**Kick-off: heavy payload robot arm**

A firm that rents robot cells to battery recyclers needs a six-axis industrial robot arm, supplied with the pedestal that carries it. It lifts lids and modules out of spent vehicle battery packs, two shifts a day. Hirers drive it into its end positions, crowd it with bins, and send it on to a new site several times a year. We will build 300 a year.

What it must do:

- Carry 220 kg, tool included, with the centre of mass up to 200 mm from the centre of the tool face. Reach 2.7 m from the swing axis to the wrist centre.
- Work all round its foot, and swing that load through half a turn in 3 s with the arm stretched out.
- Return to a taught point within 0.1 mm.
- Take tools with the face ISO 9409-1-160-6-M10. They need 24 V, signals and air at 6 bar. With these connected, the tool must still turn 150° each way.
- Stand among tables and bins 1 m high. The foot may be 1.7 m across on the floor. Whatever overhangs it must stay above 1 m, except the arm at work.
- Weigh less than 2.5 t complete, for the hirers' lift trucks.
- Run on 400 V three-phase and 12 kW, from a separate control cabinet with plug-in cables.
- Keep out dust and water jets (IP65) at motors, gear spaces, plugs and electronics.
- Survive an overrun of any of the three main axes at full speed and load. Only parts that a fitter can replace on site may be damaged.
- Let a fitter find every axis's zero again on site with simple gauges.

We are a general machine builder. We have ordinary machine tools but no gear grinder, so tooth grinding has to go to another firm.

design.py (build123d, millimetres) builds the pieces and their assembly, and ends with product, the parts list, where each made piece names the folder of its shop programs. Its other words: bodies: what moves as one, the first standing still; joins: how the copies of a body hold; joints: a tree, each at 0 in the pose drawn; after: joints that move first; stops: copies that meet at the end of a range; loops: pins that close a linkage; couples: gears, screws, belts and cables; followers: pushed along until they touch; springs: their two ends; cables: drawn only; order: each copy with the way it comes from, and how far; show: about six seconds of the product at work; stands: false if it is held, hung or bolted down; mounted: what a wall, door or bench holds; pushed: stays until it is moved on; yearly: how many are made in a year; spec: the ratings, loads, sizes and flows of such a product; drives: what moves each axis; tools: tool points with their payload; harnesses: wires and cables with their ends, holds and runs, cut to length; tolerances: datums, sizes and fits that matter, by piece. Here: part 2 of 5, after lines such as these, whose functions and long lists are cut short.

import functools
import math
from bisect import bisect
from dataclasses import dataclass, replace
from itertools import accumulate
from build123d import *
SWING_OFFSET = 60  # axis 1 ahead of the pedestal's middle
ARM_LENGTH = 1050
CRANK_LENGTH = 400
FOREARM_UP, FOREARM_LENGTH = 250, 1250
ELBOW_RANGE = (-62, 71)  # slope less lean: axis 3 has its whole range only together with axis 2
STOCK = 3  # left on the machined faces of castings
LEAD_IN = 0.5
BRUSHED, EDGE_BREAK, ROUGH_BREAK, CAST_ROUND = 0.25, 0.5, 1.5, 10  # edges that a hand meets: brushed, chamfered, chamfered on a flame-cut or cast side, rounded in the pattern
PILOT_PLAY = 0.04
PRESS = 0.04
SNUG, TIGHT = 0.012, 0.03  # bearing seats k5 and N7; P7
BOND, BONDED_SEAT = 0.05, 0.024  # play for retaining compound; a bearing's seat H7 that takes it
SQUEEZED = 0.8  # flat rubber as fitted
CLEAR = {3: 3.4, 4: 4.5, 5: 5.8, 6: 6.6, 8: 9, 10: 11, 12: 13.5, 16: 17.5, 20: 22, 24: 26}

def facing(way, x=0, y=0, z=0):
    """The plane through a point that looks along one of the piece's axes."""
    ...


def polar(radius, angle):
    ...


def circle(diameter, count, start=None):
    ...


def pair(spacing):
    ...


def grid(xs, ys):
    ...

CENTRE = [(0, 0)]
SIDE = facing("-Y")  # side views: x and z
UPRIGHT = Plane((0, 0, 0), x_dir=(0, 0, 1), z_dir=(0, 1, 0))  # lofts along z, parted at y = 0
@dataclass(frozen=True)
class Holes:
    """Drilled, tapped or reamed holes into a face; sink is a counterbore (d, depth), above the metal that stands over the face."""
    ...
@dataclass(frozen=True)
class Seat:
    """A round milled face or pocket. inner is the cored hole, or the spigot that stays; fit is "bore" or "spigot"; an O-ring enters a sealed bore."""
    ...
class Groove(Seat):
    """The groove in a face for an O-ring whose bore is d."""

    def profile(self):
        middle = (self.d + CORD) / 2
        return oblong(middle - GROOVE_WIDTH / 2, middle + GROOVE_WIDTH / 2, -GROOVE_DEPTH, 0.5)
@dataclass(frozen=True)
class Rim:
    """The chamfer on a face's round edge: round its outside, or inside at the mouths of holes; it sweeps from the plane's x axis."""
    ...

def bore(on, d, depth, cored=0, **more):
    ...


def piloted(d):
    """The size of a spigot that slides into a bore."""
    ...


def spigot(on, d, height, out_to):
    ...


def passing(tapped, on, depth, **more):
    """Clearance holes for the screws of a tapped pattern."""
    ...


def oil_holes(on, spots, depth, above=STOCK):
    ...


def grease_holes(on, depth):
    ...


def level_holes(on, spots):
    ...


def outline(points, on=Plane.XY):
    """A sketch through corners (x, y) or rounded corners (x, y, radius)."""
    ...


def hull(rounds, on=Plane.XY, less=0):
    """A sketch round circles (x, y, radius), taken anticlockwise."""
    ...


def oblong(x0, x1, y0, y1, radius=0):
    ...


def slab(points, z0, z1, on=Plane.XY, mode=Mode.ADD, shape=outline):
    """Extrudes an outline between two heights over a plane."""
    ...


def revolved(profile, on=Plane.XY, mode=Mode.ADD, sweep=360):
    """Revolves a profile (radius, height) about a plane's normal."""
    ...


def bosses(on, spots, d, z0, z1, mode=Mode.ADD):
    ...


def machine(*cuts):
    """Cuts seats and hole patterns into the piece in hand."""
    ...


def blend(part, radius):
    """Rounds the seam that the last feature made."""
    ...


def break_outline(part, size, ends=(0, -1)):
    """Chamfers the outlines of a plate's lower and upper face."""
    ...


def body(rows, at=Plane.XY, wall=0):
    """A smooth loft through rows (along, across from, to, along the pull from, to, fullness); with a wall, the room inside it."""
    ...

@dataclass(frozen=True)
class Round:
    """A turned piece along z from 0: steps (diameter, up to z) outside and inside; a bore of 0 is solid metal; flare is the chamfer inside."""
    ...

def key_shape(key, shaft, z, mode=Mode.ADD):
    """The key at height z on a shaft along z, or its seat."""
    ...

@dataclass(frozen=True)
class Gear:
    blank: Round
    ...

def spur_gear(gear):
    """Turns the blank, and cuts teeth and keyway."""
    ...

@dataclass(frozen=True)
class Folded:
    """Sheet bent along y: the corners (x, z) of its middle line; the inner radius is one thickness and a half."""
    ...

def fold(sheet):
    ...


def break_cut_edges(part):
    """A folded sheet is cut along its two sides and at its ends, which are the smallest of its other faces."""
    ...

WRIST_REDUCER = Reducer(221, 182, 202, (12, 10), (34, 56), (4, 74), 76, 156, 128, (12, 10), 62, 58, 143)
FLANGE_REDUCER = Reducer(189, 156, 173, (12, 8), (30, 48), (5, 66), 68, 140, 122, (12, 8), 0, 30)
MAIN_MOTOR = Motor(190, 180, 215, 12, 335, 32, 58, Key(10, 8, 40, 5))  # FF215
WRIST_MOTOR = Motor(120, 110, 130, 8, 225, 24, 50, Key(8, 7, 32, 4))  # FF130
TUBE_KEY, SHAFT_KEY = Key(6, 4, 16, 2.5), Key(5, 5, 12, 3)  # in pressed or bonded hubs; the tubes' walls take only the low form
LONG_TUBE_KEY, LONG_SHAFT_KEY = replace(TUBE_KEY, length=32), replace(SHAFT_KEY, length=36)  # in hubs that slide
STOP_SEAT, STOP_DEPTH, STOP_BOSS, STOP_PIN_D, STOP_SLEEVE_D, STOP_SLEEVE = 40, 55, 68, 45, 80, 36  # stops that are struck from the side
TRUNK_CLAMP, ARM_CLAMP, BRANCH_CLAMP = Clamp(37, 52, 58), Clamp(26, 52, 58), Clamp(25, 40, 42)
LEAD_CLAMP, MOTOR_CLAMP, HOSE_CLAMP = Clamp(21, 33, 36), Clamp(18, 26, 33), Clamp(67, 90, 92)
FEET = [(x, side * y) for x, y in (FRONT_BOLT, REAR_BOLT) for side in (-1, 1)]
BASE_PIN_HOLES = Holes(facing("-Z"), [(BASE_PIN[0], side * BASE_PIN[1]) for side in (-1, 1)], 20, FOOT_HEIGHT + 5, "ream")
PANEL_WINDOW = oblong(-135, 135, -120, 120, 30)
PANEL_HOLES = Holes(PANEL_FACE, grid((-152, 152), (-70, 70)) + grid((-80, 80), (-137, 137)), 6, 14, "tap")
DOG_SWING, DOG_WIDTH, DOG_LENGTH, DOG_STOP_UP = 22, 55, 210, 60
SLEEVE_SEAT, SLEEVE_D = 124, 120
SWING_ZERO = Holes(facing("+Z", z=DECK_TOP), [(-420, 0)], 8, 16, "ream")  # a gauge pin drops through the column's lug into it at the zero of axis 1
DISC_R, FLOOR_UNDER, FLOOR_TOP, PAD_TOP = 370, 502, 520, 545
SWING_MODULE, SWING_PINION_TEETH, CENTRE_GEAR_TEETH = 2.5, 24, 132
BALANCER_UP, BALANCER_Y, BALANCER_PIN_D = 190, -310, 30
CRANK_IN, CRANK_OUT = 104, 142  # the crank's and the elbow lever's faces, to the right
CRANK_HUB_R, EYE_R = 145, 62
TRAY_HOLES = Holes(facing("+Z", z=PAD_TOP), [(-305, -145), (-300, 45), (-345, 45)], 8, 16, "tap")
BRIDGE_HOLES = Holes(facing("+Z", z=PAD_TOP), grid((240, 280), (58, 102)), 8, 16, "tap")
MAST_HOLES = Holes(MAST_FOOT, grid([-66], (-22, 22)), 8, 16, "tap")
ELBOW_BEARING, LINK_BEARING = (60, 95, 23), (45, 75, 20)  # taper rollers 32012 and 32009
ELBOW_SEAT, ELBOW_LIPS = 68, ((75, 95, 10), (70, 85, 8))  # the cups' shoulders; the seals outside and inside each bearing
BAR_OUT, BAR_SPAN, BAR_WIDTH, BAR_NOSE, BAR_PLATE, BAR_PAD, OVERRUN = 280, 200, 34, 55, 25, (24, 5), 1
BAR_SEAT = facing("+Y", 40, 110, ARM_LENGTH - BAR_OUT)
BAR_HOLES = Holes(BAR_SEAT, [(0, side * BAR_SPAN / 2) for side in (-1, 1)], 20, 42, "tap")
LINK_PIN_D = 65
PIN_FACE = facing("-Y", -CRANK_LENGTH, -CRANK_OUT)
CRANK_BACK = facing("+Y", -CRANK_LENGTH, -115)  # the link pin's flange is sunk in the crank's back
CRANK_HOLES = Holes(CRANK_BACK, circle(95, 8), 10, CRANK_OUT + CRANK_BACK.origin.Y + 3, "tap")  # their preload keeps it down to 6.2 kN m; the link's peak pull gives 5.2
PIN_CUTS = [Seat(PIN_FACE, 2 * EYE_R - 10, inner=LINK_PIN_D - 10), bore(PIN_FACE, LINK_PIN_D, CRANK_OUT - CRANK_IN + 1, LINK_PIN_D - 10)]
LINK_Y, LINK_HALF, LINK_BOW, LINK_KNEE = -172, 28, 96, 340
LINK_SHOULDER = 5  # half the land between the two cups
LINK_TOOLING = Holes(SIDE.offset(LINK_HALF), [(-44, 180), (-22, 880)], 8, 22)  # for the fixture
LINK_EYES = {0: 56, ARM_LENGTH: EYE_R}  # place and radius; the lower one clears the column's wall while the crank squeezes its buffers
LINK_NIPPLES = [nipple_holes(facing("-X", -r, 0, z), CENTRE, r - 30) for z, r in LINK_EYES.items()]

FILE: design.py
LINK_CUTS = [LINK_TOOLING, *(holes for nipple in LINK_NIPPLES for holes in nipple)] + [cut for way, side in (("+Y", 1), ("-Y", -1)) for z, r in LINK_EYES.items() for cut in (
    Seat(facing(way, 0, side * LINK_HALF, z), 2 * r + 4, inner=62),
    bore(facing(way, 0, side * LINK_HALF, z), LINK_BEARING[1] - TIGHT, LINK_HALF - LINK_SHOULDER, 62),
    Rim(facing(way, 0, side * LINK_HALF, z), 2 * r - 4, EDGE_BREAK))]


@functools.cache
def cast_link():
    bar = [(36, 10), (48 - LINK_BOW, LINK_KNEE, 500), (36, ARM_LENGTH - 5), (-40, ARM_LENGTH + 5), (-52 - LINK_BOW, LINK_KNEE, 600), (-40, -10)]
    flute = [(-2, 90, 14), (30 - LINK_BOW, LINK_KNEE, 500), (11, ARM_LENGTH - 90, 14), (-33, ARM_LENGTH - 85, 14), (-34 - LINK_BOW, LINK_KNEE, 580), (-48, 80, 14)]
    with BuildPart() as part:
        extrude(outline(bar, SIDE), LINK_HALF - 3, taper=3)
        fillet(part.faces().sort_by(Axis.Y)[0].edges(), 7)
        mirror(about=Plane.XZ)
        extrude(outline(flute, SIDE.offset(-LINK_HALF)), 38, taper=6, mode=Mode.SUBTRACT)  # hollow on the arm's side
        for z, r in LINK_EYES.items():
            revolved([(0, -LINK_HALF - STOCK), (r - 2, -LINK_HALF - STOCK), (r, 0), (r - 2, LINK_HALF + STOCK), (0, LINK_HALF + STOCK)], facing("+Y", z=z))
            revolved([(0, -35), (34, -35), (32, 0), (34, 35), (0, 35)], facing("+Y", z=z), Mode.SUBTRACT)
    return part.part


def make_link():
    with BuildPart() as part:
        add(cast_link())
        machine(*LINK_CUTS)
    return part.part


# ------------------------------------------------------------------ elbow housing, gear case and forearm
DRUM_R, CASE_JOINT, CASE_PILOT, MOTOR_FACE, NOSE, NOSE_R, NOSE_PILOT = 160, -384, 282, -480, 190, 116, 160
GEAR_WALL, SHAFT_HOLE = CASE_JOINT + 4, 74
FORK_HALF, JOURNAL_FACE, JOURNAL_D = 108, 146, 90
JOURNAL_HOLES = [Holes(facing(way).offset(JOURNAL_FACE), circle(116, 8), 10, 28, "tap") for way in ("+Y", "-Y")]
SKIRT_ROWS = [(-112, -35, 45, -136, 136, 5), (-85, -85, 95, -138, 138, 6), (-20, -125, 128, -140, 140, 6), (110, -170, 134, -141, 141, 6), (240, -192, 130, -141, 141, 5), (315, -192, 95, -120, 120, 4), (362, -180, 20, -58, 58, 3)]
DRESS_DECK = 450


def along_forearm(way, x):
    return facing(way, x, 0, FOREARM_UP)


CASE_HOLES = Holes(along_forearm("-X", CASE_JOINT), [polar(152, motor + turn) for motor in (0, 120, 240) for turn in (38, 60, 82)], 8, 20, "tap")
NOSE_HOLES = Holes(along_forearm("+X", NOSE), circle(206, 12), 10, 24, "tap")
NOSE_PIN_HOLE = Holes(along_forearm("+X", NOSE), [(103, 0)], 10, 14, "ream")
NOSE_GROOVE = Groove(NOSE_HOLES.on, 170)
DRESS_HOLES = Holes(facing("+Z", z=DRESS_DECK), grid((-320, -30), (0, 105)), 8, 20, "tap")
ELBOW_CLAMP = facing("+Y", -60, 175, 235)
DRUM_CLAMP = Plane((-330, 165, 300), x_dir=(0, 0, 1), z_dir=(0, 1, 0))
LEVER_TOOLING = Holes(SIDE.offset(CRANK_OUT), [(-320, -45), (-320, 50), (-240, 70)], 8, 42)  # for the fixture
LEVER_BACK = facing("+Y", -CRANK_LENGTH, -CRANK_IN - 1)  # the lever pin's flange is screwed to it
LEVER_HOLES = Holes(LEVER_BACK, CRANK_HOLES.spots, 10, 27, "tap")
ELBOW_LEVEL = level_holes(facing("-Y", -250, 4 - CRANK_OUT, 35), pair(70))
# A ring screwed to the wall clamps the roll gear's bearing, a 6012, and a circlip holds the gear in it
GEAR_BEARING, GEAR_LIP, GEAR_SEAT, RETAINER = (60, 95, 18), (60, 80, 8), GEAR_WALL + 8, (86, 131, 3)
GEAR_SHOULDER, GEAR_LIP_SEAT = GEAR_SEAT + GEAR_BEARING[2], 12
RETAINER_HOLES = Holes(along_forearm("-X", GEAR_SEAT), circle(118, 4), 5, 14, "tap")
ELBOW_CUTS = [
    Seat(along_forearm("-X", CASE_JOINT), 2 * DRUM_R + 6, inner=270),
    bore(along_forearm("-X", CASE_JOINT), CASE_PILOT, 4, 72),
    Seat(along_forearm("-X", GEAR_WALL), RETAINER[1] + 2, GEAR_SEAT - GEAR_WALL, 72, above=0),
    bore(along_forearm("-X", GEAR_SEAT), GEAR_BEARING[1], GEAR_BEARING[2], 72),
    bore(along_forearm("-X", GEAR_SHOULDER), GEAR_LIP[1], GEAR_LIP_SEAT, 72),
    Seat(along_forearm("+X", NOSE), 2 * NOSE_R + 6, inner=NOSE_PILOT - 6),
    bore(along_forearm("+X", NOSE), NOSE_PILOT, 8, NOSE_PILOT - 6),
    *(cut for way, side in (("+Y", 1), ("-Y", -1)) for cut in (
        Seat(facing(way, y=side * JOURNAL_FACE), 146, inner=JOURNAL_D - 6),
        bore(facing(way, y=side * JOURNAL_FACE), JOURNAL_D, JOURNAL_FACE - FORK_HALF + 1, JOURNAL_D - 6))),
    *PIN_CUTS, Seat(LEVER_BACK, 2 * EYE_R - 2, inner=LINK_PIN_D - 10), LEVER_HOLES, *JOURNAL_HOLES, ELBOW_LEVEL,
    RETAINER_HOLES, CASE_HOLES, NOSE_HOLES, NOSE_GROOVE, NOSE_PIN_HOLE, DRESS_HOLES, LEVER_TOOLING, ARM_CLAMP.holes(ELBOW_CLAMP), LEAD_CLAMP.holes(DRUM_CLAMP),
]


def horn(side, root):
    """Its outline in the housing's side view: the edge that meets the stop bar, the tip, and the root."""
    seen_from_arm = Rot(0, -ELBOW_RANGE[side > 0] - side * OVERRUN, 0) * Pos(BAR_SEAT.origin.X + side * (BAR_NOSE + BAR_PAD[1]), 0, -BAR_OUT)
    corners = [((seen_from_arm * Pos(side * x, 0, z)).position, radius) for x, z, *radius in ((-50, 210), (0, 160, 60), (0, -22, 6), (48, -22, 24))]
    return [(p.X, p.Z, *radius) for p, radius in corners] + root


HORNS, HORN_FACE = [horn(1, [(186, 190, 40), (150, 250), (40, 250), (40, 60)]), horn(-1, [(-150, 140), (-60, 140)])], 138


@functools.cache
def cast_elbow_housing():
    axis, rear, nose = along_forearm("+X", 0), CASE_JOINT - STOCK, NOSE + STOCK
    with BuildPart() as part:
        revolved([(0, rear), (DRUM_R, rear), (DRUM_R, -235, 22), (133, -222, 8), (131, 0, 200), (103, 152, 6), (NOSE_R, 158), (NOSE_R, nose), (0, nose)], axis)
        add(body(SKIRT_ROWS, UPRIGHT))
        blend(part, 15)
        slab([(-CRANK_LENGTH, 0, EYE_R), (-115, 35, 128)], CRANK_IN, CRANK_OUT - 4, SIDE, shape=hull)
        for points in HORNS:
            slab(points, -HORN_FACE, -FORK_HALF, SIDE)
        slab(oblong(-FORK_HALF, FORK_HALF, -200, 112, 14), -205, 300, facing("+X"), Mode.SUBTRACT)
        for way in ("+Y", "-Y"):
            revolved([(0, 125), (74, 125), (69, JOURNAL_FACE + STOCK), (0, JOURNAL_FACE + STOCK)], facing(way))
        revolved([(0, -8), (EYE_R - 7, -8), (EYE_R - 9, STOCK), (0, STOCK)], PIN_FACE)
        revolved([(0, -4), (EYE_R - 2, -4), (EYE_R - 3, STOCK), (0, STOCK)], LEVER_BACK)
        bosses(DRESS_HOLES.on, DRESS_HOLES.spots, 32, -150, 0)
        loft([outline(oblong(-52, 52, -32, 32, 20), ELBOW_CLAMP.offset(-48)), outline(oblong(-38, 38, -17, 17, 8), ELBOW_CLAMP)])
        loft([outline(oblong(-38, 38, -24, 24, 14), DRUM_CLAMP.offset(-36)), outline(oblong(-30, 30, -16, 16, 8), DRUM_CLAMP)])
        revolved([(0, rear - 1), (138, rear - 1), (137, GEAR_WALL - STOCK), (SHAFT_HOLE / 2, GEAR_WALL - STOCK), (SHAFT_HOLE / 2, -338), (52, -338), (68, -348, 5), (80, -366, 5), (136, -366, 8), (136, -250, 10), (120, -236, 10), (119, 0, 190), (90, 150, 8),
                  (NOSE_PILOT / 2 - STOCK, 160), (NOSE_PILOT / 2 - STOCK, nose + 1), (0, nose + 1)], axis, Mode.SUBTRACT)
        for side in (-1, 1):  # ribs feed the bearing's hub
            slab(oblong(side * 60, side * 140, -16, 16), -370, -350, axis)
        slab(oblong(-156, 116, -127, 127, 60), 125, 240, mode=Mode.SUBTRACT)
        bosses(SIDE, CENTRE, JOURNAL_D - 2 * STOCK, -160, 160, Mode.SUBTRACT)
        bosses(PIN_FACE, CENTRE, LINK_PIN_D - 8, -45, 5, Mode.SUBTRACT)
    return part.part


def make_elbow_housing():
    with BuildPart() as part:
        add(cast_elbow_housing())
        machine(*ELBOW_CUTS)
    return part.part


WRIST_MODULE, WRIST_PINION_TEETH, WRIST_GEAR_TEETH = 2, 39, 51
MOTOR_OUT = WRIST_MODULE * (WRIST_PINION_TEETH + WRIST_GEAR_TEETH) / 2
CASE_DEPTH, CASE_ROOM = CASE_JOINT - MOTOR_FACE, 71
WRIST_MOTORS = [Plane((*polar(MOTOR_OUT, angle), CASE_DEPTH), x_dir=(*polar(1, sockets), 0), z_dir=(0, 0, 1)) for angle, sockets in ((0, 0), (120, 30), (240, -30))]
CASE_OIL = oil_holes(facing("+Z", z=CASE_DEPTH), [polar(118, 60), polar(118, -60)], 30, 0)
CASE_DRAIN = oil_holes(facing("+Y", 0, DRUM_R - 2, 65), CENTRE, 22)
STACK_SPRING = 2.4  # as fitted; it preloads the bearings of the bend and twist gears, and is solid 0.9 further on, before a gear can reach its neighbour's pinion
CASE_GROOVE = Groove(facing("-Z"), 284)
CASE_RIMS = [Rim(facing("-Z"), 2 * DRUM_R + 2, EDGE_BREAK), Rim(facing("+Z", z=CASE_DEPTH), 2 * DRUM_R - 2, EDGE_BREAK)]
GEAR_CASE_CUTS = [
    Seat(facing("-Z", z=-3), 2 * DRUM_R + 8, inner=268),
    spigot(facing("-Z", z=-3), CASE_PILOT, 3, 2 * DRUM_R + 8),
    Seat(facing("-Z", z=CASE_ROOM), 62),
    bore(facing("-Z", z=CASE_ROOM), 37, 7 + STACK_SPRING),
    Seat(facing("+Z", z=CASE_DEPTH), 2 * DRUM_R + 4),
    *(cut for on in WRIST_MOTORS for cut in (bore(on, WRIST_MOTOR.pilot, 9, 98, sealed=True), WRIST_MOTOR.holes(on, 16))),
    CASE_GROOVE, CASE_DRAIN, *CASE_RIMS,
    passing(CASE_HOLES, facing("+Z", z=CASE_DEPTH), CASE_DEPTH + 4),
    CASE_OIL,
]


@functools.cache
def cast_gear_case():
    with BuildPart() as part:
        revolved([(0, CASE_ROOM - STOCK), (26, CASE_ROOM - STOCK), (29, CASE_ROOM + 1), (135, CASE_ROOM + 1, 6), (137, -6), (145, -6), (146, -STOCK), (DRUM_R + 1, -STOCK), (DRUM_R - 1, CASE_DEPTH + STOCK), (0, CASE_DEPTH + STOCK)])
        for on in WRIST_MOTORS:
            revolved([(0, -30), (49, -30), (51, 5), (0, 5)], on, Mode.SUBTRACT)
    return part.part


def make_gear_case():
    with BuildPart() as part:
        add(cast_gear_case())
        machine(*GEAR_CASE_CUTS)
    return part.part


ROLL_FACE = -249  # the output face of reducer 4, from the wrist centre
TUBE_LENGTH = FOREARM_LENGTH + ROLL_FACE - WRIST_REDUCER.flange[1] - NOSE
TUBE_FLANGE, TUBE_BORE, FLANGE_BACK_D = 20, 33, 184  # the flange is turned flat under its washers
ROLL_CASE_HOLES = WRIST_REDUCER.case_holes(facing("+Z", z=TUBE_LENGTH), 21)
ROLL_GREASE = [grease_holes(facing(way, z=TUBE_LENGTH - 20).offset(113), 11) for way in ("+Y", "-Y")]  # inlet and outlet of reducer 4
TUBE_END_R = 113
FOREARM_CUTS = [
    Seat(facing("-Z", z=-6), NOSE_PILOT + 12, inner=136),
    spigot(facing("-Z", z=-6), NOSE_PILOT, 6, 2 * NOSE_R + 6),
    Seat(facing("+Z", z=TUBE_LENGTH), 232, inner=WRIST_REDUCER.pilot - 6),
    bore(facing("+Z", z=TUBE_LENGTH), WRIST_REDUCER.pilot, TUBE_BORE, WRIST_REDUCER.pilot - 8, sealed=True),
    passing(NOSE_HOLES, facing("-Z"), TUBE_FLANGE + 1),
    Holes(facing("-Z"), NOSE_PIN_HOLE.spots, NOSE_PIN_HOLE.d + 0.2, TUBE_FLANGE + 1),  # the pilot centres, the dowel only clocks
    ROLL_CASE_HOLES, *ROLL_GREASE, *(Holes(port.on, CENTRE, 4, 24) for port in ROLL_GREASE),
    Rim(facing("-Z"), 2 * NOSE_R, EDGE_BREAK), Rim(facing("+Z", z=TUBE_LENGTH), 2 * TUBE_END_R, EDGE_BREAK),
]


@functools.cache
def cast_forearm():
    end = TUBE_LENGTH + STOCK
    with BuildPart() as part:
        revolved([(0, -9), (83, -9), (84, -STOCK), (NOSE_R, -STOCK), (NOSE_R, TUBE_FLANGE + STOCK, 6), (89, TUBE_FLANGE + STOCK, 5), (89, end - 130, 200), (98, end - 44, 6), (TUBE_END_R, end - 36, 4), (TUBE_END_R, end), (0, end)])
        revolved([(0, -10), (70, -10), (70, 15, 10), (78, 45, 20), (78, end - 130, 200), (88, end - 30), (88, end + 1), (0, end + 1)], mode=Mode.SUBTRACT)
    return part.part


def make_forearm():
    with BuildPart() as part:
        add(cast_forearm())
        revolved(oblong(FLANGE_BACK_D / 2, NOSE_R + 1, TUBE_FLANGE, TUBE_FLANGE + 6), mode=Mode.SUBTRACT)
        machine(*FOREARM_CUTS)
    return part.part


# ------------------------------------------------------------------ wrist castings
NECK_ROWS = [(ROLL_FACE - 6, -91, 91, -90, 90, 2), (-215, -90, 90, -89, 89, 2), (-175, -76, 86, -64, 64, 2.4), (-140, -61, 84, -51, 51, 3), (-100, -58, 82, -51, 51, 3), (-68, -57, 81, -48, 48, 3), (-30, -56, 80, -47, 47, 3)]
BEND_FACE, BARREL_END, BARREL_R, WRIST_R = -62, 94, 68, 122
CHEEK_BEARING, CHEEK_LIP, CHEEK_SEAT = (60, 95, 18), (60, 95, 10), 30  # 6012 and its seal; the first cross shaft's mitre gear goes in through both
TWIST_FACE, CROSS_OUT = 208, 108  # reducer 6 and its cross shaft, from axis 5
CARTRIDGE_FACE, CARTRIDGE_D, QUILL_FACE, QUILL_D = ROLL_FACE + 14, 86, 114, 62
CARTRIDGE_HOLES = Holes(facing("-X", CARTRIDGE_FACE), circle(98, 4), 5, 12, "tap")
GAUGE_PAD = Plane((-230, 0, 94), x_dir=(0, 1, 0), z_dir=(0, 0, 1))
GAUGE_HOLES = Holes(GAUGE_PAD, pair(18), 5, 12, "tap")
NECK_OIL = oil_holes(facing("-Z", -115, 10, -49), CENTRE, 16)
BARREL_GREASE = grease_holes(facing("+X", BARREL_R, 20), 18)
WRIST_HOUSING_CUTS = [
    Seat(facing("-X", ROLL_FACE - 3), 190, inner=80),
    bore(facing("-X", ROLL_FACE - 3), WRIST_REDUCER.carrier, 3, 80),
    Seat(facing("-X", ROLL_FACE), 110, 14, 80, above=0),
    bore(facing("-X", CARTRIDGE_FACE), CARTRIDGE_D, 45, 80),
    Seat(facing("-Y", y=BEND_FACE - 2), 216, inner=88),
    bore(facing("-Y", y=BEND_FACE - 2), WRIST_REDUCER.carrier, 2, 88),
    Seat(facing("+Y", y=BARREL_END), 2 * BARREL_R + 6, inner=84),
    bore(facing("+Y", y=BARREL_END), CHEEK_BEARING[1] - TIGHT, CHEEK_SEAT, 84),
    Seat(GAUGE_PAD, 50),
    WRIST_REDUCER.carrier_holes(facing("-X", ROLL_FACE), 21), WRIST_REDUCER.carrier_holes(facing("-Y", y=BEND_FACE), 21), CARTRIDGE_HOLES, GAUGE_HOLES, NECK_OIL, BARREL_GREASE,
]


@functools.cache
def cast_wrist_housing():
    with BuildPart() as part:
        revolved(oblong(0, BARREL_R, BEND_FACE - 5, BARREL_END + STOCK), facing("+Y"))
        add(body(NECK_ROWS))
        blend(part, 8)
        revolved([(0, BEND_FACE - 5), (105, BEND_FACE - 5), (105, -42, 6), (BARREL_R - 4, -30), (0, -30)], facing("+Y"))
        loft([outline(oblong(-18, 18, -17, 17, 8), GAUGE_PAD.offset(-16)), outline(oblong(-16, 16, -15, 15, 6), GAUGE_PAD.offset(STOCK))])
        revolved([(0, -70), (45, -70), (45, -38), (52, -30, 4), (56, 0, 20), (56, 54, 8), (43, 54), (43, 100), (0, 100)], facing("+Y"), Mode.SUBTRACT)
        bosses(facing("-X"), CENTRE, 81, 0, 260, Mode.SUBTRACT)
    return part.part


def make_wrist_housing():
    with BuildPart() as part:
        add(cast_wrist_housing())
        machine(*WRIST_HOUSING_CUTS)
    return part.part


RING_FACE, BRIDGE_FACE, CHEEK_IN, CHEEK_OUT = BEND_FACE - WRIST_REDUCER.flange[0], TWIST_FACE - FLANGE_REDUCER.flange[1], 98, 152
GEAR_CHEEK, CHEEK_ROOM = [(0, 0, 105), (CROSS_OUT, 0, 74)], [(0, 0, 91), (CROSS_OUT, 0, 60)]
BEND_CASE_HOLES = WRIST_REDUCER.case_holes(facing("-Y", y=RING_FACE), 21)
TWIST_CASE_HOLES = FLANGE_REDUCER.case_holes(facing("+X", BRIDGE_FACE), 15)
QUILL_HOLES = [Holes(facing("+Y", x, QUILL_FACE), circle(76, 4), 5, 9.5, "tap") for x in (0, CROSS_OUT)]
CHEEK_HOLES = Holes(facing("+Y", y=CHEEK_OUT), [polar(98, a) for a in (75, 127, 180, -127, -75)] + [(CROSS_OUT + x, y) for x, y in (polar(67, a) for a in (70, 0, -70))], 5, 12, "tap")
DRUM_GROOVE = Groove(BEND_CASE_HOLES.on, 230)
MITRE_ROOM, MITRE_WALL, MITRE_BOSS = 31.5, 5.5, 44  # round the second cross shaft
FORK_STOCK = 5  # the stock on the outer faces holds their draft
FORK_LEVEL = level_holes(facing("-Y", 140, RING_FACE), [(0, -38), (0, 38)])
FORK_GREASE = [  # inlets and outlets of the cheek gears' chamber, and of reducer 6 with its mitre pair
    *(grease_holes(facing("+X", y=134).rotated((0, angle, 0)).offset(GEAR_CHEEK[0][2]), 17) for angle in (100, -100)),
    *(grease_holes(facing(way, CROSS_OUT + 2).offset(MITRE_BOSS), 19) for way in ("+Z", "-Z"))]
FORK_CUTS = [
    Seat(facing("-Y", 22, RING_FACE), 294, inner=130, above=FORK_STOCK),
    bore(facing("-Y", y=RING_FACE), WRIST_REDUCER.pilot, 31, WRIST_REDUCER.pilot - 6, sealed=True),
    Seat(facing("+X", BRIDGE_FACE), 195, inner=FLANGE_REDUCER.pilot - 8),
    bore(facing("+X", BRIDGE_FACE), FLANGE_REDUCER.pilot, 21, 146, sealed=True),
    Seat(facing("+Y", 38, CHEEK_OUT), 294, inner=120, above=FORK_STOCK),
    Seat(facing("+Y", y=QUILL_FACE), 96, inner=QUILL_D - 8, spots=[(0, 0), (CROSS_OUT, 0)]),
    *(bore(facing("+Y", x, QUILL_FACE), QUILL_D, 20, QUILL_D - 8) for x in (0, CROSS_OUT)),
    DRUM_GROOVE, BEND_CASE_HOLES, TWIST_CASE_HOLES, *QUILL_HOLES, CHEEK_HOLES,
]


@functools.cache
def cast_wrist_fork():
    dome, neck = MITRE_ROOM + MITRE_WALL, QUILL_D / 2 - STOCK
    with BuildPart() as part:
        slab([(0, 0, WRIST_R), (134, -42, 25), (134, 42, 25)], 66, -RING_FACE + 6, SIDE, shape=hull)
        slab(GEAR_CHEEK, -CHEEK_OUT - 6, -CHEEK_IN, SIDE, shape=hull)
        slab([(face + way * stock, way * z) for face, way in ((CHEEK_OUT, 1), (RING_FACE, -1)) for stock, z in ((2, -130), (FORK_STOCK, 0), (2, 130))], -130, 190, facing("+X"), Mode.INTERSECT)
        revolved([(0, 128), (82, 128, 6), (96, 139, 6), (96, BRIDGE_FACE + STOCK), (0, BRIDGE_FACE + STOCK)], facing("+X"))
        slab([(100, -28), (130, -58, 6), (158, -58), (158, 58), (130, 58, 6), (100, 28)], -CHEEK_IN - 2, -55, SIDE)
        revolved([(0, -dome), (dome, -dome, dome - 4), (dome, CHEEK_IN + 2), (0, CHEEK_IN + 2)], facing("+Y", CROSS_OUT))
        revolved([(0, CROSS_OUT), (dome - 1, CROSS_OUT), (dome + 3, 130), (0, 130)], facing("+X"))
        slab(oblong(98, 134, -12, 12, 8), -MITRE_BOSS, MITRE_BOSS)
        slab(CHEEK_ROOM, -160, -QUILL_FACE - STOCK, SIDE, Mode.SUBTRACT, hull)
        revolved([(0, -MITRE_ROOM), (MITRE_ROOM, -MITRE_ROOM, MITRE_ROOM - 4), (MITRE_ROOM, 95), (neck, 95), (neck, 120), (0, 120)], facing("+Y", CROSS_OUT), Mode.SUBTRACT)
        slab(oblong(0, 73, -15, 15), 130, 139, facing("+X"), Mode.SUBTRACT)
        revolved([(0, CROSS_OUT), (MITRE_ROOM - 1, CROSS_OUT), (MITRE_ROOM + 1, 138), (75, 138), (75, 170), (0, 170)], facing("+X"), Mode.SUBTRACT)
        bosses(SIDE, CENTRE, WRIST_REDUCER.pilot - 2 * STOCK, 60, 110, Mode.SUBTRACT)
        bosses(SIDE, CENTRE, QUILL_D - 2 * STOCK, -120, -90, Mode.SUBTRACT)
    return part.part


def make_wrist_fork():
    with BuildPart() as part:
        add(cast_wrist_fork())
        machine(*FORK_CUTS, *FORK_GREASE, FORK_LEVEL)
    return part.part


DRUM_HEIGHT, DRUM_GRIP = 64, 40
DRUM_HOLES = Holes(facing("+Z", z=WRIST_REDUCER.flange[1]), circle(WRIST_REDUCER.case_circle, 4, 0), 5, 14, "tap")
WRIST_COVER_CUTS = [
    Seat(facing("-Z"), 2 * WRIST_R + 6, inner=214),
    bore(facing("-Z"), WRIST_REDUCER.outside, 34, 210),
    passing(DRUM_HOLES, facing("+Z", z=DRUM_GRIP), 8, sink=(10, 0), above=18),
]


@functools.cache
def cast_wrist_cover():
    with BuildPart() as part:
        revolved([(0, DRUM_HEIGHT - 9), (76, DRUM_HEIGHT - 9, 10), (92, 46, 4), (93, 35), (106, 35), (107.5, -STOCK), (WRIST_R, -STOCK), (WRIST_R - 2, 46, 16), (84, DRUM_HEIGHT, 12), (72, DRUM_HEIGHT), (68, DRUM_HEIGHT - 2), (0, DRUM_HEIGHT - 2)])
    return part.part


def make_wrist_cover():
    with BuildPart() as part:
        add(cast_wrist_cover())
        machine(*WRIST_COVER_CUTS)
    return part.part


# ------------------------------------------------------------------ pedestal
SHELL_D, SHELL_WALL, SHELL_TOP, PLATE, PAD = 1168, 12, 1150, 25, 37
FITTING_GAP = 0.25  # round the top plate; the shell's seam is closed over it
PAD_R, PAD_EDGE, PAD_STOCK = 562, 275, 3  # the seats of the base's feet are milled to one plane, within 0.2, after the pedestal is welded
SHELF_ANGLE, SHELF_HALF, SHELF_OUT, SHELF_RISE, SHELF_PLATE = 203, 150, 900, 12, 8
FLOOR_D, ANCHOR_D, ANCHORS = 1500, 28, circle(1350, 16, 0)
FLOOR_RIM, ANCHOR_MOUTHS = Rim(facing("+Z", z=PLATE), FLOOR_D, EDGE_BREAK), Rim(facing("+Z", z=PLATE), ANCHOR_D, EDGE_BREAK, True, ANCHORS)
SHELL_RIMS = [Rim(facing("+Z", z=SHELL_TOP - PLATE), d, EDGE_BREAK, d < SHELL_D) for d in (SHELL_D, SHELL_D - 2 * SHELL_WALL)]
PAD_FACE = facing("+Z", SWING_OFFSET, 0, PAD)
FRONT_PAD_CUTS, REAR_PAD_CUTS = ([Holes(PAD_FACE, feet, 24, PAD + 6, "tap", above=PAD_STOCK), Seat(PAD_FACE, 104, inner=28, above=PAD_STOCK, spots=feet)] for feet in (FEET[:2], FEET[2:]))
REAR_PAD_CUTS += [Seat(PAD_FACE, 60, above=PAD_STOCK, spots=BASE_PIN_HOLES.spots), replace(BASE_PIN_HOLES, on=PAD_FACE, depth=25)]


def make_floor_flange():
    with BuildPart() as part:
        with BuildSketch():
            Circle(FLOOR_D / 2)
            Circle(550, mode=Mode.SUBTRACT)
            with Locations(*ANCHORS):
                Circle(ANCHOR_D / 2, mode=Mode.SUBTRACT)
        extrude(amount=PLATE)
        machine(FLOOR_RIM, ANCHOR_MOUTHS)
    return part.part


def make_pedestal_shell():
    with BuildPart() as part:
        revolved(oblong(SHELL_D / 2 - SHELL_WALL, SHELL_D / 2, 0, SHELL_TOP - PLATE))
        machine(*SHELL_RIMS)
    return part.part


def make_top_plate():
    with BuildPart() as part:
        with BuildSketch():
            Circle(SHELL_D / 2 - SHELL_WALL - FITTING_GAP)
            Circle(200, mode=Mode.SUBTRACT)
        extrude(amount=PLATE)
    return part.part


def pad(side, cuts):
    with BuildPart() as part:
        with BuildSketch():
            Circle(PAD_R)
            split(bisect_by=Plane((side * PAD_EDGE, 0, 0), z_dir=(side, 0, 0)))
        extrude(amount=PAD + PAD_STOCK)
        break_outline(part, ROUGH_BREAK, [-1])
        machine(*cuts)
    return part.part


def make_front_pad():
    return pad(1, FRONT_PAD_CUTS)


def make_rear_pad():
    return pad(-1, REAR_PAD_CUTS)


def make_gusset():
    root = math.sqrt((SHELL_D / 2) ** 2 - SHELF_HALF**2)
    with BuildPart() as part:
        slab([(root - 18, 0), (root - 18, -SHELF_RISE), (root, -SHELF_RISE), (root, -340), (root + 25, -340), (740, -50, 30), (SHELF_OUT, -50, 8), (SHELF_OUT, 0)], 0, SHELF_PLATE)
        break_outline(part, BRUSHED)
    return part.part


def make_shelf():
    with BuildPart() as part:
        slab(oblong(700, SHELF_OUT, -SHELF_HALF, SHELF_HALF), 0, SHELF_PLATE)
        break_outline(part, BRUSHED)
    return part.part


# ------------------------------------------------------------------ sheet pieces
GASKET, PANEL = 2, 4
PANEL_OUTLINE = oblong(-168, 168, -152, 152, 30)
SOCKET_HOLES = Holes(facing("+Z", z=PANEL), grid((-90, 0, 90), (-75, 0, 75)), 20, PANEL + 3, "tap", fine=1.5)


def make_panel_gasket():
    with BuildPart() as part:
        slab(PANEL_OUTLINE, 0, GASKET)
        slab(PANEL_WINDOW, 0, GASKET, mode=Mode.SUBTRACT)
        bosses(Plane.XY, PANEL_HOLES.spots, 12.5, 0, GASKET, Mode.SUBTRACT)  # washers in these holes set the squeeze
    return part.part


def make_connector_panel():
    with BuildPart() as part:
        slab(PANEL_OUTLINE, 0, PANEL)
        break_outline(part, BRUSHED)
        machine(passing(PANEL_HOLES, SOCKET_HOLES.on, PANEL), SOCKET_HOLES)
    return part.part


DOG_PLATE, DOG_SHIM = 25, 3
DOG_EYE = bore(facing("+Z", z=DOG_PLATE), STOP_PIN_D + 0.1, DOG_PLATE + 1)


def make_swing_dog():
    with BuildPart() as part:
        slab(oblong(-DOG_WIDTH / 2, DOG_WIDTH / 2, 0, DOG_LENGTH, 5), 0, DOG_PLATE)
        bosses(Plane.XY, CENTRE, 76, 0, DOG_PLATE)
        machine(DOG_EYE)
    return part.part


def make_stop_bar():
    """Its slots let the ends draw in as it folds."""
    half, eye, end = BAR_WIDTH / 2, 27, BAR_SPAN / 2
    quarter = [(BAR_NOSE, half, 3), (half, half, 10), (half, end - 36, 20), (eye, end - 20, 20), (eye, end + 32, 24)]
    side = quarter + [(-x, y, radius) for x, y, radius in quarter[::-1]]
    with BuildPart() as part:
        slab(side + [(-x, -y, radius) for x, y, radius in side], 0, BAR_PLATE)
        for way in (-1, 1):
            slab([(0, way * (end + draw), CLEAR[BAR_HOLES.d] / 2) for draw in (0, 7)], 0, BAR_PLATE, mode=Mode.SUBTRACT, shape=hull)
    return part.part

BRIDGE = Folded([(225, PAD_TOP + 3), (303, PAD_TOP + 3), (372, 642), (372, 765)], 6, -10, 118)  # it ends under the sweep of the arm's heels
HUB_CLAMP = facing("-X", 369, 28, 748)
BRIDGE_CUTS = [passing(BRIDGE_HOLES, BRIDGE_HOLES.on.offset(BRIDGE.thickness), BRIDGE.thickness), ARM_CLAMP.holes(HUB_CLAMP, 8)]
MIDDLE_CLAMP = facing("+X", -TRUNK_CLAMP.height / 2, 0, 130)
MAST = Folded([(-82, 3), (MIDDLE_CLAMP.origin.X - 3, 3), (MIDDLE_CLAMP.origin.X - 3, 148)], 6, -38, 38)
MAST_CUTS = [passing(MAST_HOLES, facing("+Z", z=MAST.thickness), MAST.thickness), TRUNK_CLAMP.holes(MIDDLE_CLAMP, 8)]


def make_cable_bridge():
    with BuildPart() as part:
        fold(BRIDGE)
        machine(*BRIDGE_CUTS)
    return part.part


def make_cable_mast():
    with BuildPart() as part:
        fold(MAST)
        machine(*MAST_CUTS)
    return part.part


TRAY = Folded([(-480, 595), (-448, 595), (-448, PAD_TOP + 2.5), (-273, PAD_TOP + 2.5), (-273, 595)], 5, -170, 205)
BOX_PLACE = Plane((-366, 75, PAD_TOP + TRAY.thickness), x_dir=(0, 1, 0), z_dir=(0, 0, 1))
BOX_HOLES = Holes(BOX_PLACE, grid((30, 92), (-45, 45)), 5, 7, "tap")
TRAY_CUTS = [passing(TRAY_HOLES, TRAY_HOLES.on.offset(TRAY.thickness), TRAY.thickness), BOX_HOLES, Holes(TRAY_HOLES.on.offset(TRAY.thickness), SWING_ZERO.spots, 12, TRAY.thickness + 1)]


def make_cable_tray():
    with BuildPart() as part:
        fold(TRAY)
        break_cut_edges(part)
        machine(*TRAY_CUTS)
    return part.part


BOX_DEPTH, BOX_HEIGHT, BOX_HALF = 120, 480, 65
BOX_FOOT = [(BOX_DEPTH - 1.5, 30), (BOX_DEPTH - 1.5, 1.5), (1.5, 1.5)]
BOX = Folded(BOX_FOOT + [(x, BOX_HEIGHT - z) for x, z in BOX_FOOT[::-1]], 3, -BOX_HALF, BOX_HALF)
THIN_GASKET, FOAM, FOAM_GAP = 1, 5, 3.5
LID_FRONT, LID_SIDE = BOX_DEPTH + SQUEEZED * THIN_GASKET, BOX_HALF + FOAM_GAP  # inside
LID = Folded([(0, -LID_SIDE - 1), (LID_FRONT + 1, -LID_SIDE - 1), (LID_FRONT + 1, LID_SIDE + 1), (0, LID_SIDE + 1)], 2, 0, BOX_HEIGHT)
BOARD_SIZE, BOARD_CORNER, BOARD_PLACE = (90, 220, 1.6), 3, facing("+X", 8, 0, 335)
BOARD_SPOTS = grid((-39, 39), (-104, 0, 104))
CELL_SPOT = (0, 86)
CELL_HOLES = [(CELL_SPOT[0] + side * 23.2, CELL_SPOT[1] - side * 6) for side in (-1, 1)]  # for the AA holder
BOARD_PLUGS = [(0, -88), *((side * x, y) for side in (-1, 1) for x, y in ((30, -66), (21, -36), (12, -6)))]
ENCODER_NETS = [["+5V", "GND", f"A{axis}", f"B{axis}", "VBAT", "SCREEN"] for axis in range(1, 7)]
TRUNK_NETS = ["+24V", "GND", *(net for nets in ENCODER_NETS for net in nets[2:4]), "SCREEN", "SCREEN"]
GLAND_HOLE = Holes(facing("-X", z=80), CENTRE, 40.5, BOX.thickness + 1)
GLAND_THREAD, GLAND_BORE = (40, 1.5, 0, -12), 22
LID_HOLES = Holes(facing("+X", BOX_DEPTH), grid((-40, 40), (20, BOX_HEIGHT - 20)), 5.4, BOX.thickness + 1)  # for self-clinching nuts M4
BOX_CUTS = [passing(BOX_HOLES, facing("+Z", z=BOX.thickness), BOX.thickness), GLAND_HOLE, Holes(BOARD_PLACE.offset(-5), BOARD_SPOTS, 4.2, BOX.thickness + 1), LID_HOLES]
LID_CUTS = [Holes(facing("+X", LID_FRONT), [(z, y) for y, z in LID_HOLES.spots], 5, 0.5, above=2)]


def make_board_box():
    with BuildPart() as part:
        fold(BOX)
        break_cut_edges(part)
        machine(*BOX_CUTS)
    return part.part


def make_box_lid():
    with BuildPart() as part:
        fold(LID)
        break_cut_edges(part)
        machine(*LID_CUTS)
    return part.part


def make_lid_foam():
    with BuildPart() as part:
        slab(oblong(0, BOX_DEPTH, 0, BOX_HEIGHT), 0, FOAM)
    return part.part


def make_lid_gasket():
    with BuildPart() as part:
        slab(oblong(FOAM - LID_SIDE, LID_SIDE - FOAM, -10, 10), 0, THIN_GASKET)
        bosses(Plane.XY, [(x, 0) for x, _ in LID_HOLES.spots[:2]], CLEAR[4], 0, THIN_GASKET, Mode.SUBTRACT)
    return part.part


def make_encoder_board():
    with BuildPart() as part:
        with BuildSketch():
            RectangleRounded(*BOARD_SIZE[:2], BOARD_CORNER)
            with Locations(*BOARD_SPOTS):
                Circle(1.6, mode=Mode.SUBTRACT)
            with Locations(*CELL_HOLES):
                Circle(1.3, mode=Mode.SUBTRACT)
        extrude(amount=BOARD_SIZE[2])
    return part.part


CHEEK_COVER = 5


def make_cheek_gasket():
    with BuildPart() as part:
        slab(GEAR_CHEEK, 0, THIN_GASKET, shape=hull)
        slab(CHEEK_ROOM, 0, THIN_GASKET, mode=Mode.SUBTRACT, shape=hull)
        bosses(Plane.XY, CHEEK_HOLES.spots, CLEAR[5], 0, THIN_GASKET, Mode.SUBTRACT)
    return part.part


def make_cheek_cover():
    with BuildPart() as part:
        slab(GEAR_CHEEK, 0, CHEEK_COVER, shape=hull)
        machine(passing(CHEEK_HOLES, facing("+Z", z=CHEEK_COVER), CHEEK_COVER))
    return part.part


# ------------------------------------------------------------------ turned pieces
def turned(blank, *cuts):
    with BuildPart() as part:
        revolved(blank.profile())
        machine(*cuts)
    return part.part


def end_of(blank):
    return facing("+Z", z=blank.length)


SLEEVE = Round([(piloted(SLEEVE_SEAT), 23), (130, 30), (SLEEVE_D, 210)], [(108, 210)])
LINER_PROUD = 6  # the trunk twists in an acetal liner, whose flared mouths cover both edges of the steel sleeve
LINER = Round([(SLEEVE.inside[0][0] + 2 * PRESS, SLEEVE.length + LINER_PROUD), (SLEEVE_D - 2, SLEEVE.length + 2 * LINER_PROUD)], [(96, SLEEVE.length + 2 * LINER_PROUD)], 4)


def make_cable_sleeve():
    return turned(SLEEVE)


def make_sleeve_liner():
    return turned(LINER)


STOP_PIN = Round([(STOP_SEAT - LEAD_IN, 2), (STOP_SEAT + PRESS, STOP_DEPTH), (STOP_PIN_D, STOP_DEPTH + STOP_SLEEVE), (58, STOP_DEPTH + STOP_SLEEVE + 4)])


def make_stop_pin():
    return turned(STOP_PIN)


SEAL_DISC, PIN_FLANGE, PIN_SINK = 0.3, 16, (18, 10)
PIN_STEPS = [(LINK_PIN_D + 2 * PRESS, -1), (LINK_PIN_D - LEAD_IN, 0), (56, 5 - SEAL_DISC), (LINK_BEARING[0], 54.8)]  # from the outer face of crank or lever
PIN_STACK = PIN_STEPS[2][1] + 2 * (SEAL_DISC + LINK_BEARING[2] + LINK_SHOULDER)  # the end plate clamps seals, cones and spacer against the pin's shoulder
LINK_PIN, LEVER_PIN = (Round([(120, PIN_FLANGE), *((d, PIN_FLANGE + CRANK_OUT + back.origin.Y + z) for d, z in PIN_STEPS)]) for back in (CRANK_BACK, LEVER_BACK))
PIN_SCREW_HOLES = passing(CRANK_HOLES, facing("-Z"), PIN_FLANGE, sink=PIN_SINK)
PIN_MOUTHS = Rim(PIN_SCREW_HOLES.on, PIN_SINK[0], EDGE_BREAK, True, PIN_SCREW_HOLES.spots)
LINK_PIN_CUTS, LEVER_PIN_CUTS = ([PIN_SCREW_HOLES, PIN_MOUTHS, Holes(end_of(pin), circle(26, 3, 0), 6, 14, "tap")] for pin in (LINK_PIN, LEVER_PIN))
CONE_SET_BACK = 0.6
LINK_SPACER, ELBOW_SPACER = (Round([(outside, length)], [(bearing[0] + 0.2, length)]) for bearing, outside, half in ((LINK_BEARING, 54, LINK_SHOULDER), (ELBOW_BEARING, ELBOW_LIPS[1][0], ELBOW_SEAT))
                             for length in [2 * (half + CONE_SET_BACK)])  # between the cones, ground to suit each pair for 0.02 of preload
END_PLATE = Round([(56, 2), (74, 11)])
END_PLATE_HOLES = passing(LINK_PIN_CUTS[-1], end_of(END_PLATE), END_PLATE.length, sink=(11, 6.5))


def make_link_pin():
    return turned(LINK_PIN, *LINK_PIN_CUTS)


def make_lever_pin():
    return turned(LEVER_PIN, *LEVER_PIN_CUTS)


def make_link_spacer():
    return turned(LINK_SPACER)


def make_elbow_spacer():
    return turned(ELBOW_SPACER)


def make_end_plate():
    return turned(END_PLATE, END_PLATE_HOLES)


# A flanged journal is shrunk into each cheek of the warmed fork, tight to 80 deg C, and screwed to it over a shim that takes up the fork's width.
# The long journal is the axle: it runs through both, and one screw clamps journals, cones and spacer between its shoulder and the cap.
JOURNAL_START, JOURNAL_SHRINK, JOURNAL_SHIM, JOURNAL_FLANGE, AXLE_END = ELBOW_SEAT + ELBOW_BEARING[2], 0.09, 0.5, 14, 134
JOURNAL_END = JOURNAL_FACE + JOURNAL_SHIM + JOURNAL_FLANGE
JOURNAL_STEPS = [(ELBOW_LIPS[0][0], FORK_HALF - 2), (JOURNAL_D - LEAD_IN, FORK_HALF), (JOURNAL_D + JOURNAL_SHRINK, JOURNAL_END - JOURNAL_FLANGE), (138, JOURNAL_END)]  # from the arm's middle
JOURNAL = Round([(d, y - JOURNAL_START) for d, y in JOURNAL_STEPS], [(ELBOW_BEARING[0], JOURNAL_END - JOURNAL_START)])
JOURNAL_CUTS = [passing(JOURNAL_HOLES[0], end_of(JOURNAL), JOURNAL_FLANGE), Holes(end_of(JOURNAL), pair(116), 10, JOURNAL_FLANGE + 3, "tap")]  # the two threads jack it out
LONG_JOURNAL = Round([(d, AXLE_END + y) for d, y in [(ELBOW_BEARING[0] - 0.02, JOURNAL_END), (75, 250.5), (50, 293.5), (38, 297.5), (BALANCER_PIN_D, 322.3)]])
LONG_JOURNAL_CUTS = [Holes(facing("-Z"), CENTRE, 20, 40, "tap"), Holes(end_of(LONG_JOURNAL), CENTRE, 12, 26, "tap")]
ELBOW_CAP = Round([(ELBOW_BEARING[0] - 0.2, 24), (96, 34)], [(CLEAR[20], 14), (34, 34)])
BALANCER_PIN = Round([(BALANCER_PIN_D + PRESS, 63), (38, 70.5), (BALANCER_PIN_D, 95.3)])
BALANCER_PIN_HOLE = Holes(end_of(BALANCER_PIN), CENTRE, 12, 26, "tap")


def make_elbow_journal():
    return turned(JOURNAL, *JOURNAL_CUTS)


def make_long_journal():
    return turned(LONG_JOURNAL, *LONG_JOURNAL_CUTS)


def make_elbow_cap():
    return turned(ELBOW_CAP)


def make_balancer_pin():
    return turned(BALANCER_PIN, BALANCER_PIN_HOLE)


# Cartridges and shafts of the wrist
ROLL_LIP = (55, 72, 8)
GEAR_SHIM = 0.5  # nominal: chosen at assembly to set each mitre gear on its apex
SEAL_PLATE = Round([(piloted(WRIST_REDUCER.pilot), 11)], [(62, 3), (ROLL_LIP[1], 11)])  # keeps reducer 4's grease out of the forearm
# The front bearing locates the pinion shaft: the mitre gear clamps its inner ring against a shoulder. The rear one slides in the cartridge.
CARTRIDGE_BEARING, TAIL_BEARING, QUILL_BEARING, TAIL_FLOAT = (30, 55, 13), (35, 55, 10), (15, 35, 11), 0.3  # 6006, 61907, 6202
CARTRIDGE = Round([(68, 131), (CARTRIDGE_D - PILOT_PLAY, 174 + GEAR_SHIM), (108, 180)], [(CARTRIDGE_BEARING[1] - SNUG, CARTRIDGE_BEARING[2]), (50, 134 - TAIL_FLOAT), (TAIL_BEARING[1], 144), (58, 180)])
CARTRIDGE_FLANGE_HOLES = passing(CARTRIDGE_HOLES, end_of(CARTRIDGE), 6)
QUILL = Round([(48, 26), (CHEEK_BEARING[0] + SNUG, 59), (QUILL_D - PILOT_PLAY, 78 + GEAR_SHIM), (88, 84)], [(QUILL_BEARING[1] - SNUG, QUILL_BEARING[2]), (30, 73), (QUILL_BEARING[1] - SNUG, 84)])
QUILL_FLANGE_HOLES = passing(QUILL_HOLES[0], end_of(QUILL), 6)
# Two needle thrust bearings and a circlip locate the twist shaft in the pinion shaft, at the wrist; its rear end slides in its gear.
THRUST_BEARING, PINION_NOSE = (15, 28, 4), 40.5  # the nose, from the wrist centre
PINION_SHAFT = Round([(CARTRIDGE_BEARING[0] + SNUG, 33.5), (TAIL_BEARING[0] - 0.2, 154), (TAIL_BEARING[0] + SNUG, 164.5), (40, 213.5)], [(21 - TIGHT, 12), (17, 168.5), (28.1, 213.5)])
PINION_SHAFT_KEY, PINION_SHAFT_SLOT = 10, (TUBE_KEY.width + 0.02, 181)
CIRCLIP, GEAR_CIRCLIP, CIRCLIP_PLAY = (14.3, 20, 1), (57, 69, 2), 0.1  # DIN 471 15x1 and 60x2
THRUST_PLACES = [PINION_NOSE - THRUST_BEARING[2], PINION_NOSE + PINION_SHAFT.inside[1][1]]
CIRCLIP_PLACE = THRUST_PLACES[1] + THRUST_BEARING[2] + GEAR_SHIM
CROSS_SHAFT, CROSS_SHAFT_KEYS = Round([(QUILL_BEARING[0] + SNUG, 25.5), (20, 87.5), (QUILL_BEARING[0] + SNUG, 122.5)]), (7.5, 112)


def keyed(blank, key, places):
    with BuildPart() as part:
        revolved(blank.profile())
        for z in places:
            key_shape(key, round(blank.outside[0][0]), z, Mode.SUBTRACT)
    return part.part


def make_seal_plate():
    return turned(SEAL_PLATE)


def make_pinion_cartridge():
    return turned(CARTRIDGE, CARTRIDGE_FLANGE_HOLES)


def make_quill():
    return turned(QUILL, QUILL_FLANGE_HOLES)


def shim(seat, holder, holes, thickness=GEAR_SHIM):
    with BuildPart() as part:
        revolved(oblong(seat / 2 + 0.3, holder.outside[-1][0] / 2, 0, thickness))
        bosses(Plane.XY, holes.spots, holes.d, 0, thickness, Mode.SUBTRACT)
    return part.part


def make_journal_shim():
    return shim(JOURNAL_D, JOURNAL, JOURNAL_CUTS[0], JOURNAL_SHIM)


def make_cartridge_shim():
    return shim(CARTRIDGE_D, CARTRIDGE, CARTRIDGE_FLANGE_HOLES)


def make_quill_shim():
    return shim(QUILL_D, QUILL, QUILL_FLANGE_HOLES)


def make_pinion_shaft():
    width, start = PINION_SHAFT_SLOT
    with BuildPart() as part:
        add(keyed(PINION_SHAFT, TUBE_KEY, [PINION_SHAFT_KEY]))
        slab([(0, start, width / 2), (0, PINION_SHAFT.length, width / 2)], 12, 21, facing("+X"), Mode.SUBTRACT, hull)
    return part.part


def make_cross_shaft():
    return keyed(CROSS_SHAFT, SHAFT_KEY, CROSS_SHAFT_KEYS)


def circlip_groove(clip, z):
    """Root diameter, from and to."""
    return clip[0], z, z + clip[2] + CIRCLIP_PLAY


def grooved(piece, root, z0, z1):
    with BuildPart() as part:
        add(piece)
        revolved(oblong(root / 2, root, z0, z1), mode=Mode.SUBTRACT)
    return part.part


SHAFT_RAMP, TAIL_STEP, TAIL_NOSE, BORE_RELIEF, STEADY_WIDTH, SEAL_SUNK = 2, 0.2, 0.3, 0.1, 20, 4


@dataclass(frozen=True)
class DriveShaft:
    """One of the three nested shafts: its front end along the forearm, and its keys, each with its place from that end.

    The tail is thinner, so that its keyseat passes under needles and lips; one ramp leads onto it, and one up to the full size.
    steadies: where along the forearm the two sealed needle bearings in its bore begin. The bore is relieved from each end up to them.
    lead: length of the front end's lead-in; it is a ramp where that end enters an O-ring.
    """

    d: float
    wall: float
    front: float
    length: float
    keys: tuple
    tail: float = 0
    steadies: tuple = ()
    lead: float = LEAD_IN

    @property
    def tail_d(self):
        return self.d - 2 * TAIL_STEP * bool(self.tail)

    @property
    def bore(self):
        return self.d - 2 * self.wall

    @property
    def ends(self):
        """The outside of the front and of the rear end: radius, and depth from that end."""
        r, tail = self.d / 2, self.tail_d / 2
        return [(r - LEAD_IN, 0), (r, self.lead)], [(r - TAIL_STEP - TAIL_NOSE, 0), (tail, SHAFT_RAMP), *[(tail, self.tail), (r, self.tail + SHAFT_RAMP)] * bool(self.tail)]

    @property
    def mouth(self):
        return [(self.bore / 2 + LEAD_IN, 0), ((self.bore + BORE_RELIEF) / 2, SHAFT_RAMP)]

    @property
    def reliefs(self):
        return (0, self.front - self.steadies[0]), (self.front - self.steadies[1] + STEADY_WIDTH, self.length)

    def profile(self):
        from_rear = lambda points: [(r, self.length - z) for r, z in points]
        outside = self.ends[0] + from_rear(self.ends[1])[::-1]
        if not self.bore:
            return outside + [(0, self.length), (0, 0)]
        seat, free, ((_, z0), (z1, _)) = self.bore / 2, self.mouth[1][0], self.reliefs
        return outside + from_rear(self.mouth) + [(free, z1), (seat, z1), (seat, z0), (free, z0)] + self.mouth[::-1]


# The steadies keep the shafts from whirling: the twist shaft's longest span whirls at twice its top speed.
ROLL_TUBE = DriveShaft(45, 5, 931, 1321, ((LONG_TUBE_KEY, 30), (LONG_TUBE_KEY, 1299)), steadies=(560, 80), lead=SHAFT_RAMP)  # cylinder tube, its bore honed to N6 for the drawn cups
BEND_TUBE = DriveShaft(28, 3.5, 1034, 1447, ((LONG_TUBE_KEY, 19), (TUBE_KEY, 1436)), 19, (680, 140))  # hollow ground shaft, its bore honed
TWIST_SHAFT = DriveShaft(15, 7.5, 1228.5, 1690.5, ((SHAFT_KEY, 7.5), (LONG_SHAFT_KEY, 1666)), 49)
TWIST_GROOVE = circlip_groove(CIRCLIP, CIRCLIP_PLACE - CIRCLIP_PLAY - FOREARM_LENGTH + TWIST_SHAFT.front)


def drive_shaft(shaft):
    with BuildPart() as part:
        revolved(shaft.profile())
        for key, z in shaft.keys:
            key_shape(key, shaft.d, z, Mode.SUBTRACT)
    return part.part


def make_roll_tube():
    return drive_shaft(ROLL_TUBE)


def make_bend_tube():
    return drive_shaft(BEND_TUBE)


def make_twist_shaft():
    return grooved(drive_shaft(TWIST_SHAFT), *TWIST_GROOVE)


TOOL_FLANGE = Round([(200, 25)], [(FLANGE_REDUCER.carrier, 3), (60, 17), (100, 25)])  # ISO 9409-1-160-6-M10
TWIST_CARRIER_HOLES = FLANGE_REDUCER.carrier_holes(facing("-Z"), 16)
TOOL_HOLES = Holes(end_of(TOOL_FLANGE), circle(160, 6), 10, 28, "tap")
TOOL_PIN_HOLE = Holes(end_of(TOOL_FLANGE), [(80, 0)], 10, 27, "ream")  # with the pilot, it also carries the level that finds the zero of axis 6
TOOL_FLANGE_CUTS = [passing(TWIST_CARRIER_HOLES, end_of(TOOL_FLANGE), 25, sink=(14.5, 9)), TOOL_HOLES, TOOL_PIN_HOLE]


def make_tool_flange():
    return turned(TOOL_FLANGE, *TOOL_FLANGE_CUTS)


# ------------------------------------------------------------------ spur gears
FLANK_GRADE = 6  # ISO 1328: the meshes run at 10 to 15 m/s, so the flanks are ground after hardening; the thin centre gear is quenched in a press


def tips(module, teeth):
    return module * (teeth + 2)


def wrist_pinion(length):
    blank = Round([(42, length - 20), (tips(WRIST_MODULE, WRIST_PINION_TEETH), length)], [(WRIST_MOTOR.shaft, 41), (33, length)])
    return Gear(blank, WRIST_MODULE, WRIST_PINION_TEETH, (length - 20, length), WRIST_MOTOR.key, WRIST_MOTOR.shaft)


WHEEL_D, CHEEK_TEETH = tips(WRIST_MODULE, WRIST_GEAR_TEETH), CROSS_OUT // WRIST_MODULE
CENTRE_GEAR = Gear(Round([(tips(SWING_MODULE, CENTRE_GEAR_TEETH), 28)], [(150, 12), (296, 28)]), SWING_MODULE, CENTRE_GEAR_TEETH, (0, 28))
SWING_PINION = Gear(Round([(50, 44), (tips(SWING_MODULE, SWING_PINION_TEETH), 74)], [(MAIN_MOTOR.shaft, 49), (41, 74)]), SWING_MODULE, SWING_PINION_TEETH, (44, 74), MAIN_MOTOR.key, MAIN_MOTOR.shaft)
ROLL_PINION, BEND_PINION, TWIST_PINION = wrist_pinion(88), wrist_pinion(67), wrist_pinion(46)
ROLL_GEAR = Gear(Round([(GEAR_BEARING[0] + SNUG, 35), (68, 46), (WHEEL_D, 64)], [(ROLL_TUBE.d + 0.1, 57), (52 + BONDED_SEAT, 64)]), WRIST_MODULE, WRIST_GEAR_TEETH, (46, 64), TUBE_KEY, ROLL_TUBE.d)
ROLL_GROOVE = circlip_groove(GEAR_CIRCLIP, ROLL_GEAR.blank.outside[0][1] - GEAR_BEARING[2] - GEAR_CIRCLIP[2])
BEND_GEAR = Gear(Round([(40 + SNUG, 7), (43, 10), (WHEEL_D, 28)], [(BEND_TUBE.tail_d + 0.1, 20), (33, 21), (37 + BONDED_SEAT, 28)]), WRIST_MODULE, WRIST_GEAR_TEETH, (10, 28), TUBE_KEY, BEND_TUBE.d)
TWIST_GEAR = Gear(Round([(25 + SNUG, 7), (28, 10), (WHEEL_D, 28), (32, 38.5), (28, 40), (25 + SNUG, 47)], [(TWIST_SHAFT.tail_d + 0.03, 47)]), WRIST_MODULE, WRIST_GEAR_TEETH, (10, 28), SHAFT_KEY, TWIST_SHAFT.d)
CHEEK_GEAR = Gear(Round([(21, 2), (30, 8), (tips(WRIST_MODULE, CHEEK_TEETH), 24)], [(15 - SNUG, 24)]), WRIST_MODULE, CHEEK_TEETH, (8, 24), SHAFT_KEY, 15)
CHEEK_GEAR_HOLES = Holes(end_of(CHEEK_GEAR.blank), QUILL_HOLES[0].spots, 15, 18)  # the quill's screws and their key pass through, and so do a puller's legs
INPUT_HOLES = Holes(facing("+Z", z=117), circle(168, 8), 8, 18, "tap")
CENTRE_GEAR_HOLES = passing(INPUT_HOLES, facing("+Z", z=12), 12)


def hobbed(gear, *cuts):
    with BuildPart() as part:
        spur_gear(gear)
        machine(*cuts)
    return part.part


def make_centre_gear():
    return hobbed(CENTRE_GEAR, CENTRE_GEAR_HOLES)


def make_swing_pinion():
    return hobbed(SWING_PINION)


def make_roll_pinion():
    return hobbed(ROLL_PINION)


def make_bend_pinion():
    return hobbed(BEND_PINION)


def make_twist_pinion():
    return hobbed(TWIST_PINION)


def make_roll_gear():
    return grooved(hobbed(ROLL_GEAR), *ROLL_GROOVE)


def make_bearing_retainer():
    with BuildPart() as part:
        add(make_ring(*RETAINER))
        bosses(Plane.XY, RETAINER_HOLES.spots, CLEAR[RETAINER_HOLES.d], 0, RETAINER[2], Mode.SUBTRACT)
    return part.part


def make_bend_gear():
    return hobbed(BEND_GEAR)


def make_twist_gear():
    return hobbed(TWIST_GEAR)


def make_cheek_gear():
    return hobbed(CHEEK_GEAR, CHEEK_GEAR_HOLES)


# ------------------------------------------------------------------ balancer: z along it, from the elbow axis
BOX_TUBE, TUBE_TOP, TUBE_BOTTOM = (180, 100, 4, 10), 35, -665  # width, depth, wall, corner; precision tube EN 10305-5, its bead removed
PLUG = oblong(-85.7, 85.7, -45.2, 45.2, 8)
COLLAR = oblong(-BOX_TUBE[0] / 2, BOX_TUBE[0] / 2, -BOX_TUBE[1] / 2, BOX_TUBE[1] / 2, BOX_TUBE[3])
HEAD_BOTTOM, FOOT_PLUG, FOOT_FLANGE = -42, 30, 12
RODS, ROD_D, ROD_LENGTH, YOKE_TOP, PISTON = pair(86), 34.9, 602, 176, 25
OUTER_NEST, INNER_NEST, ROD_NEST = 5, 9, 11  # pockets in the piston centre springs and rods
SHOE, SHOE_PLAY = 15, 0.3  # an acetal shoe on the piston runs in the greased tube: the second bearing of the rods
EYE_BEARING = (BALANCER_PIN_D, 62, 25)  # sealed spherical roller BS2-2206-2RS
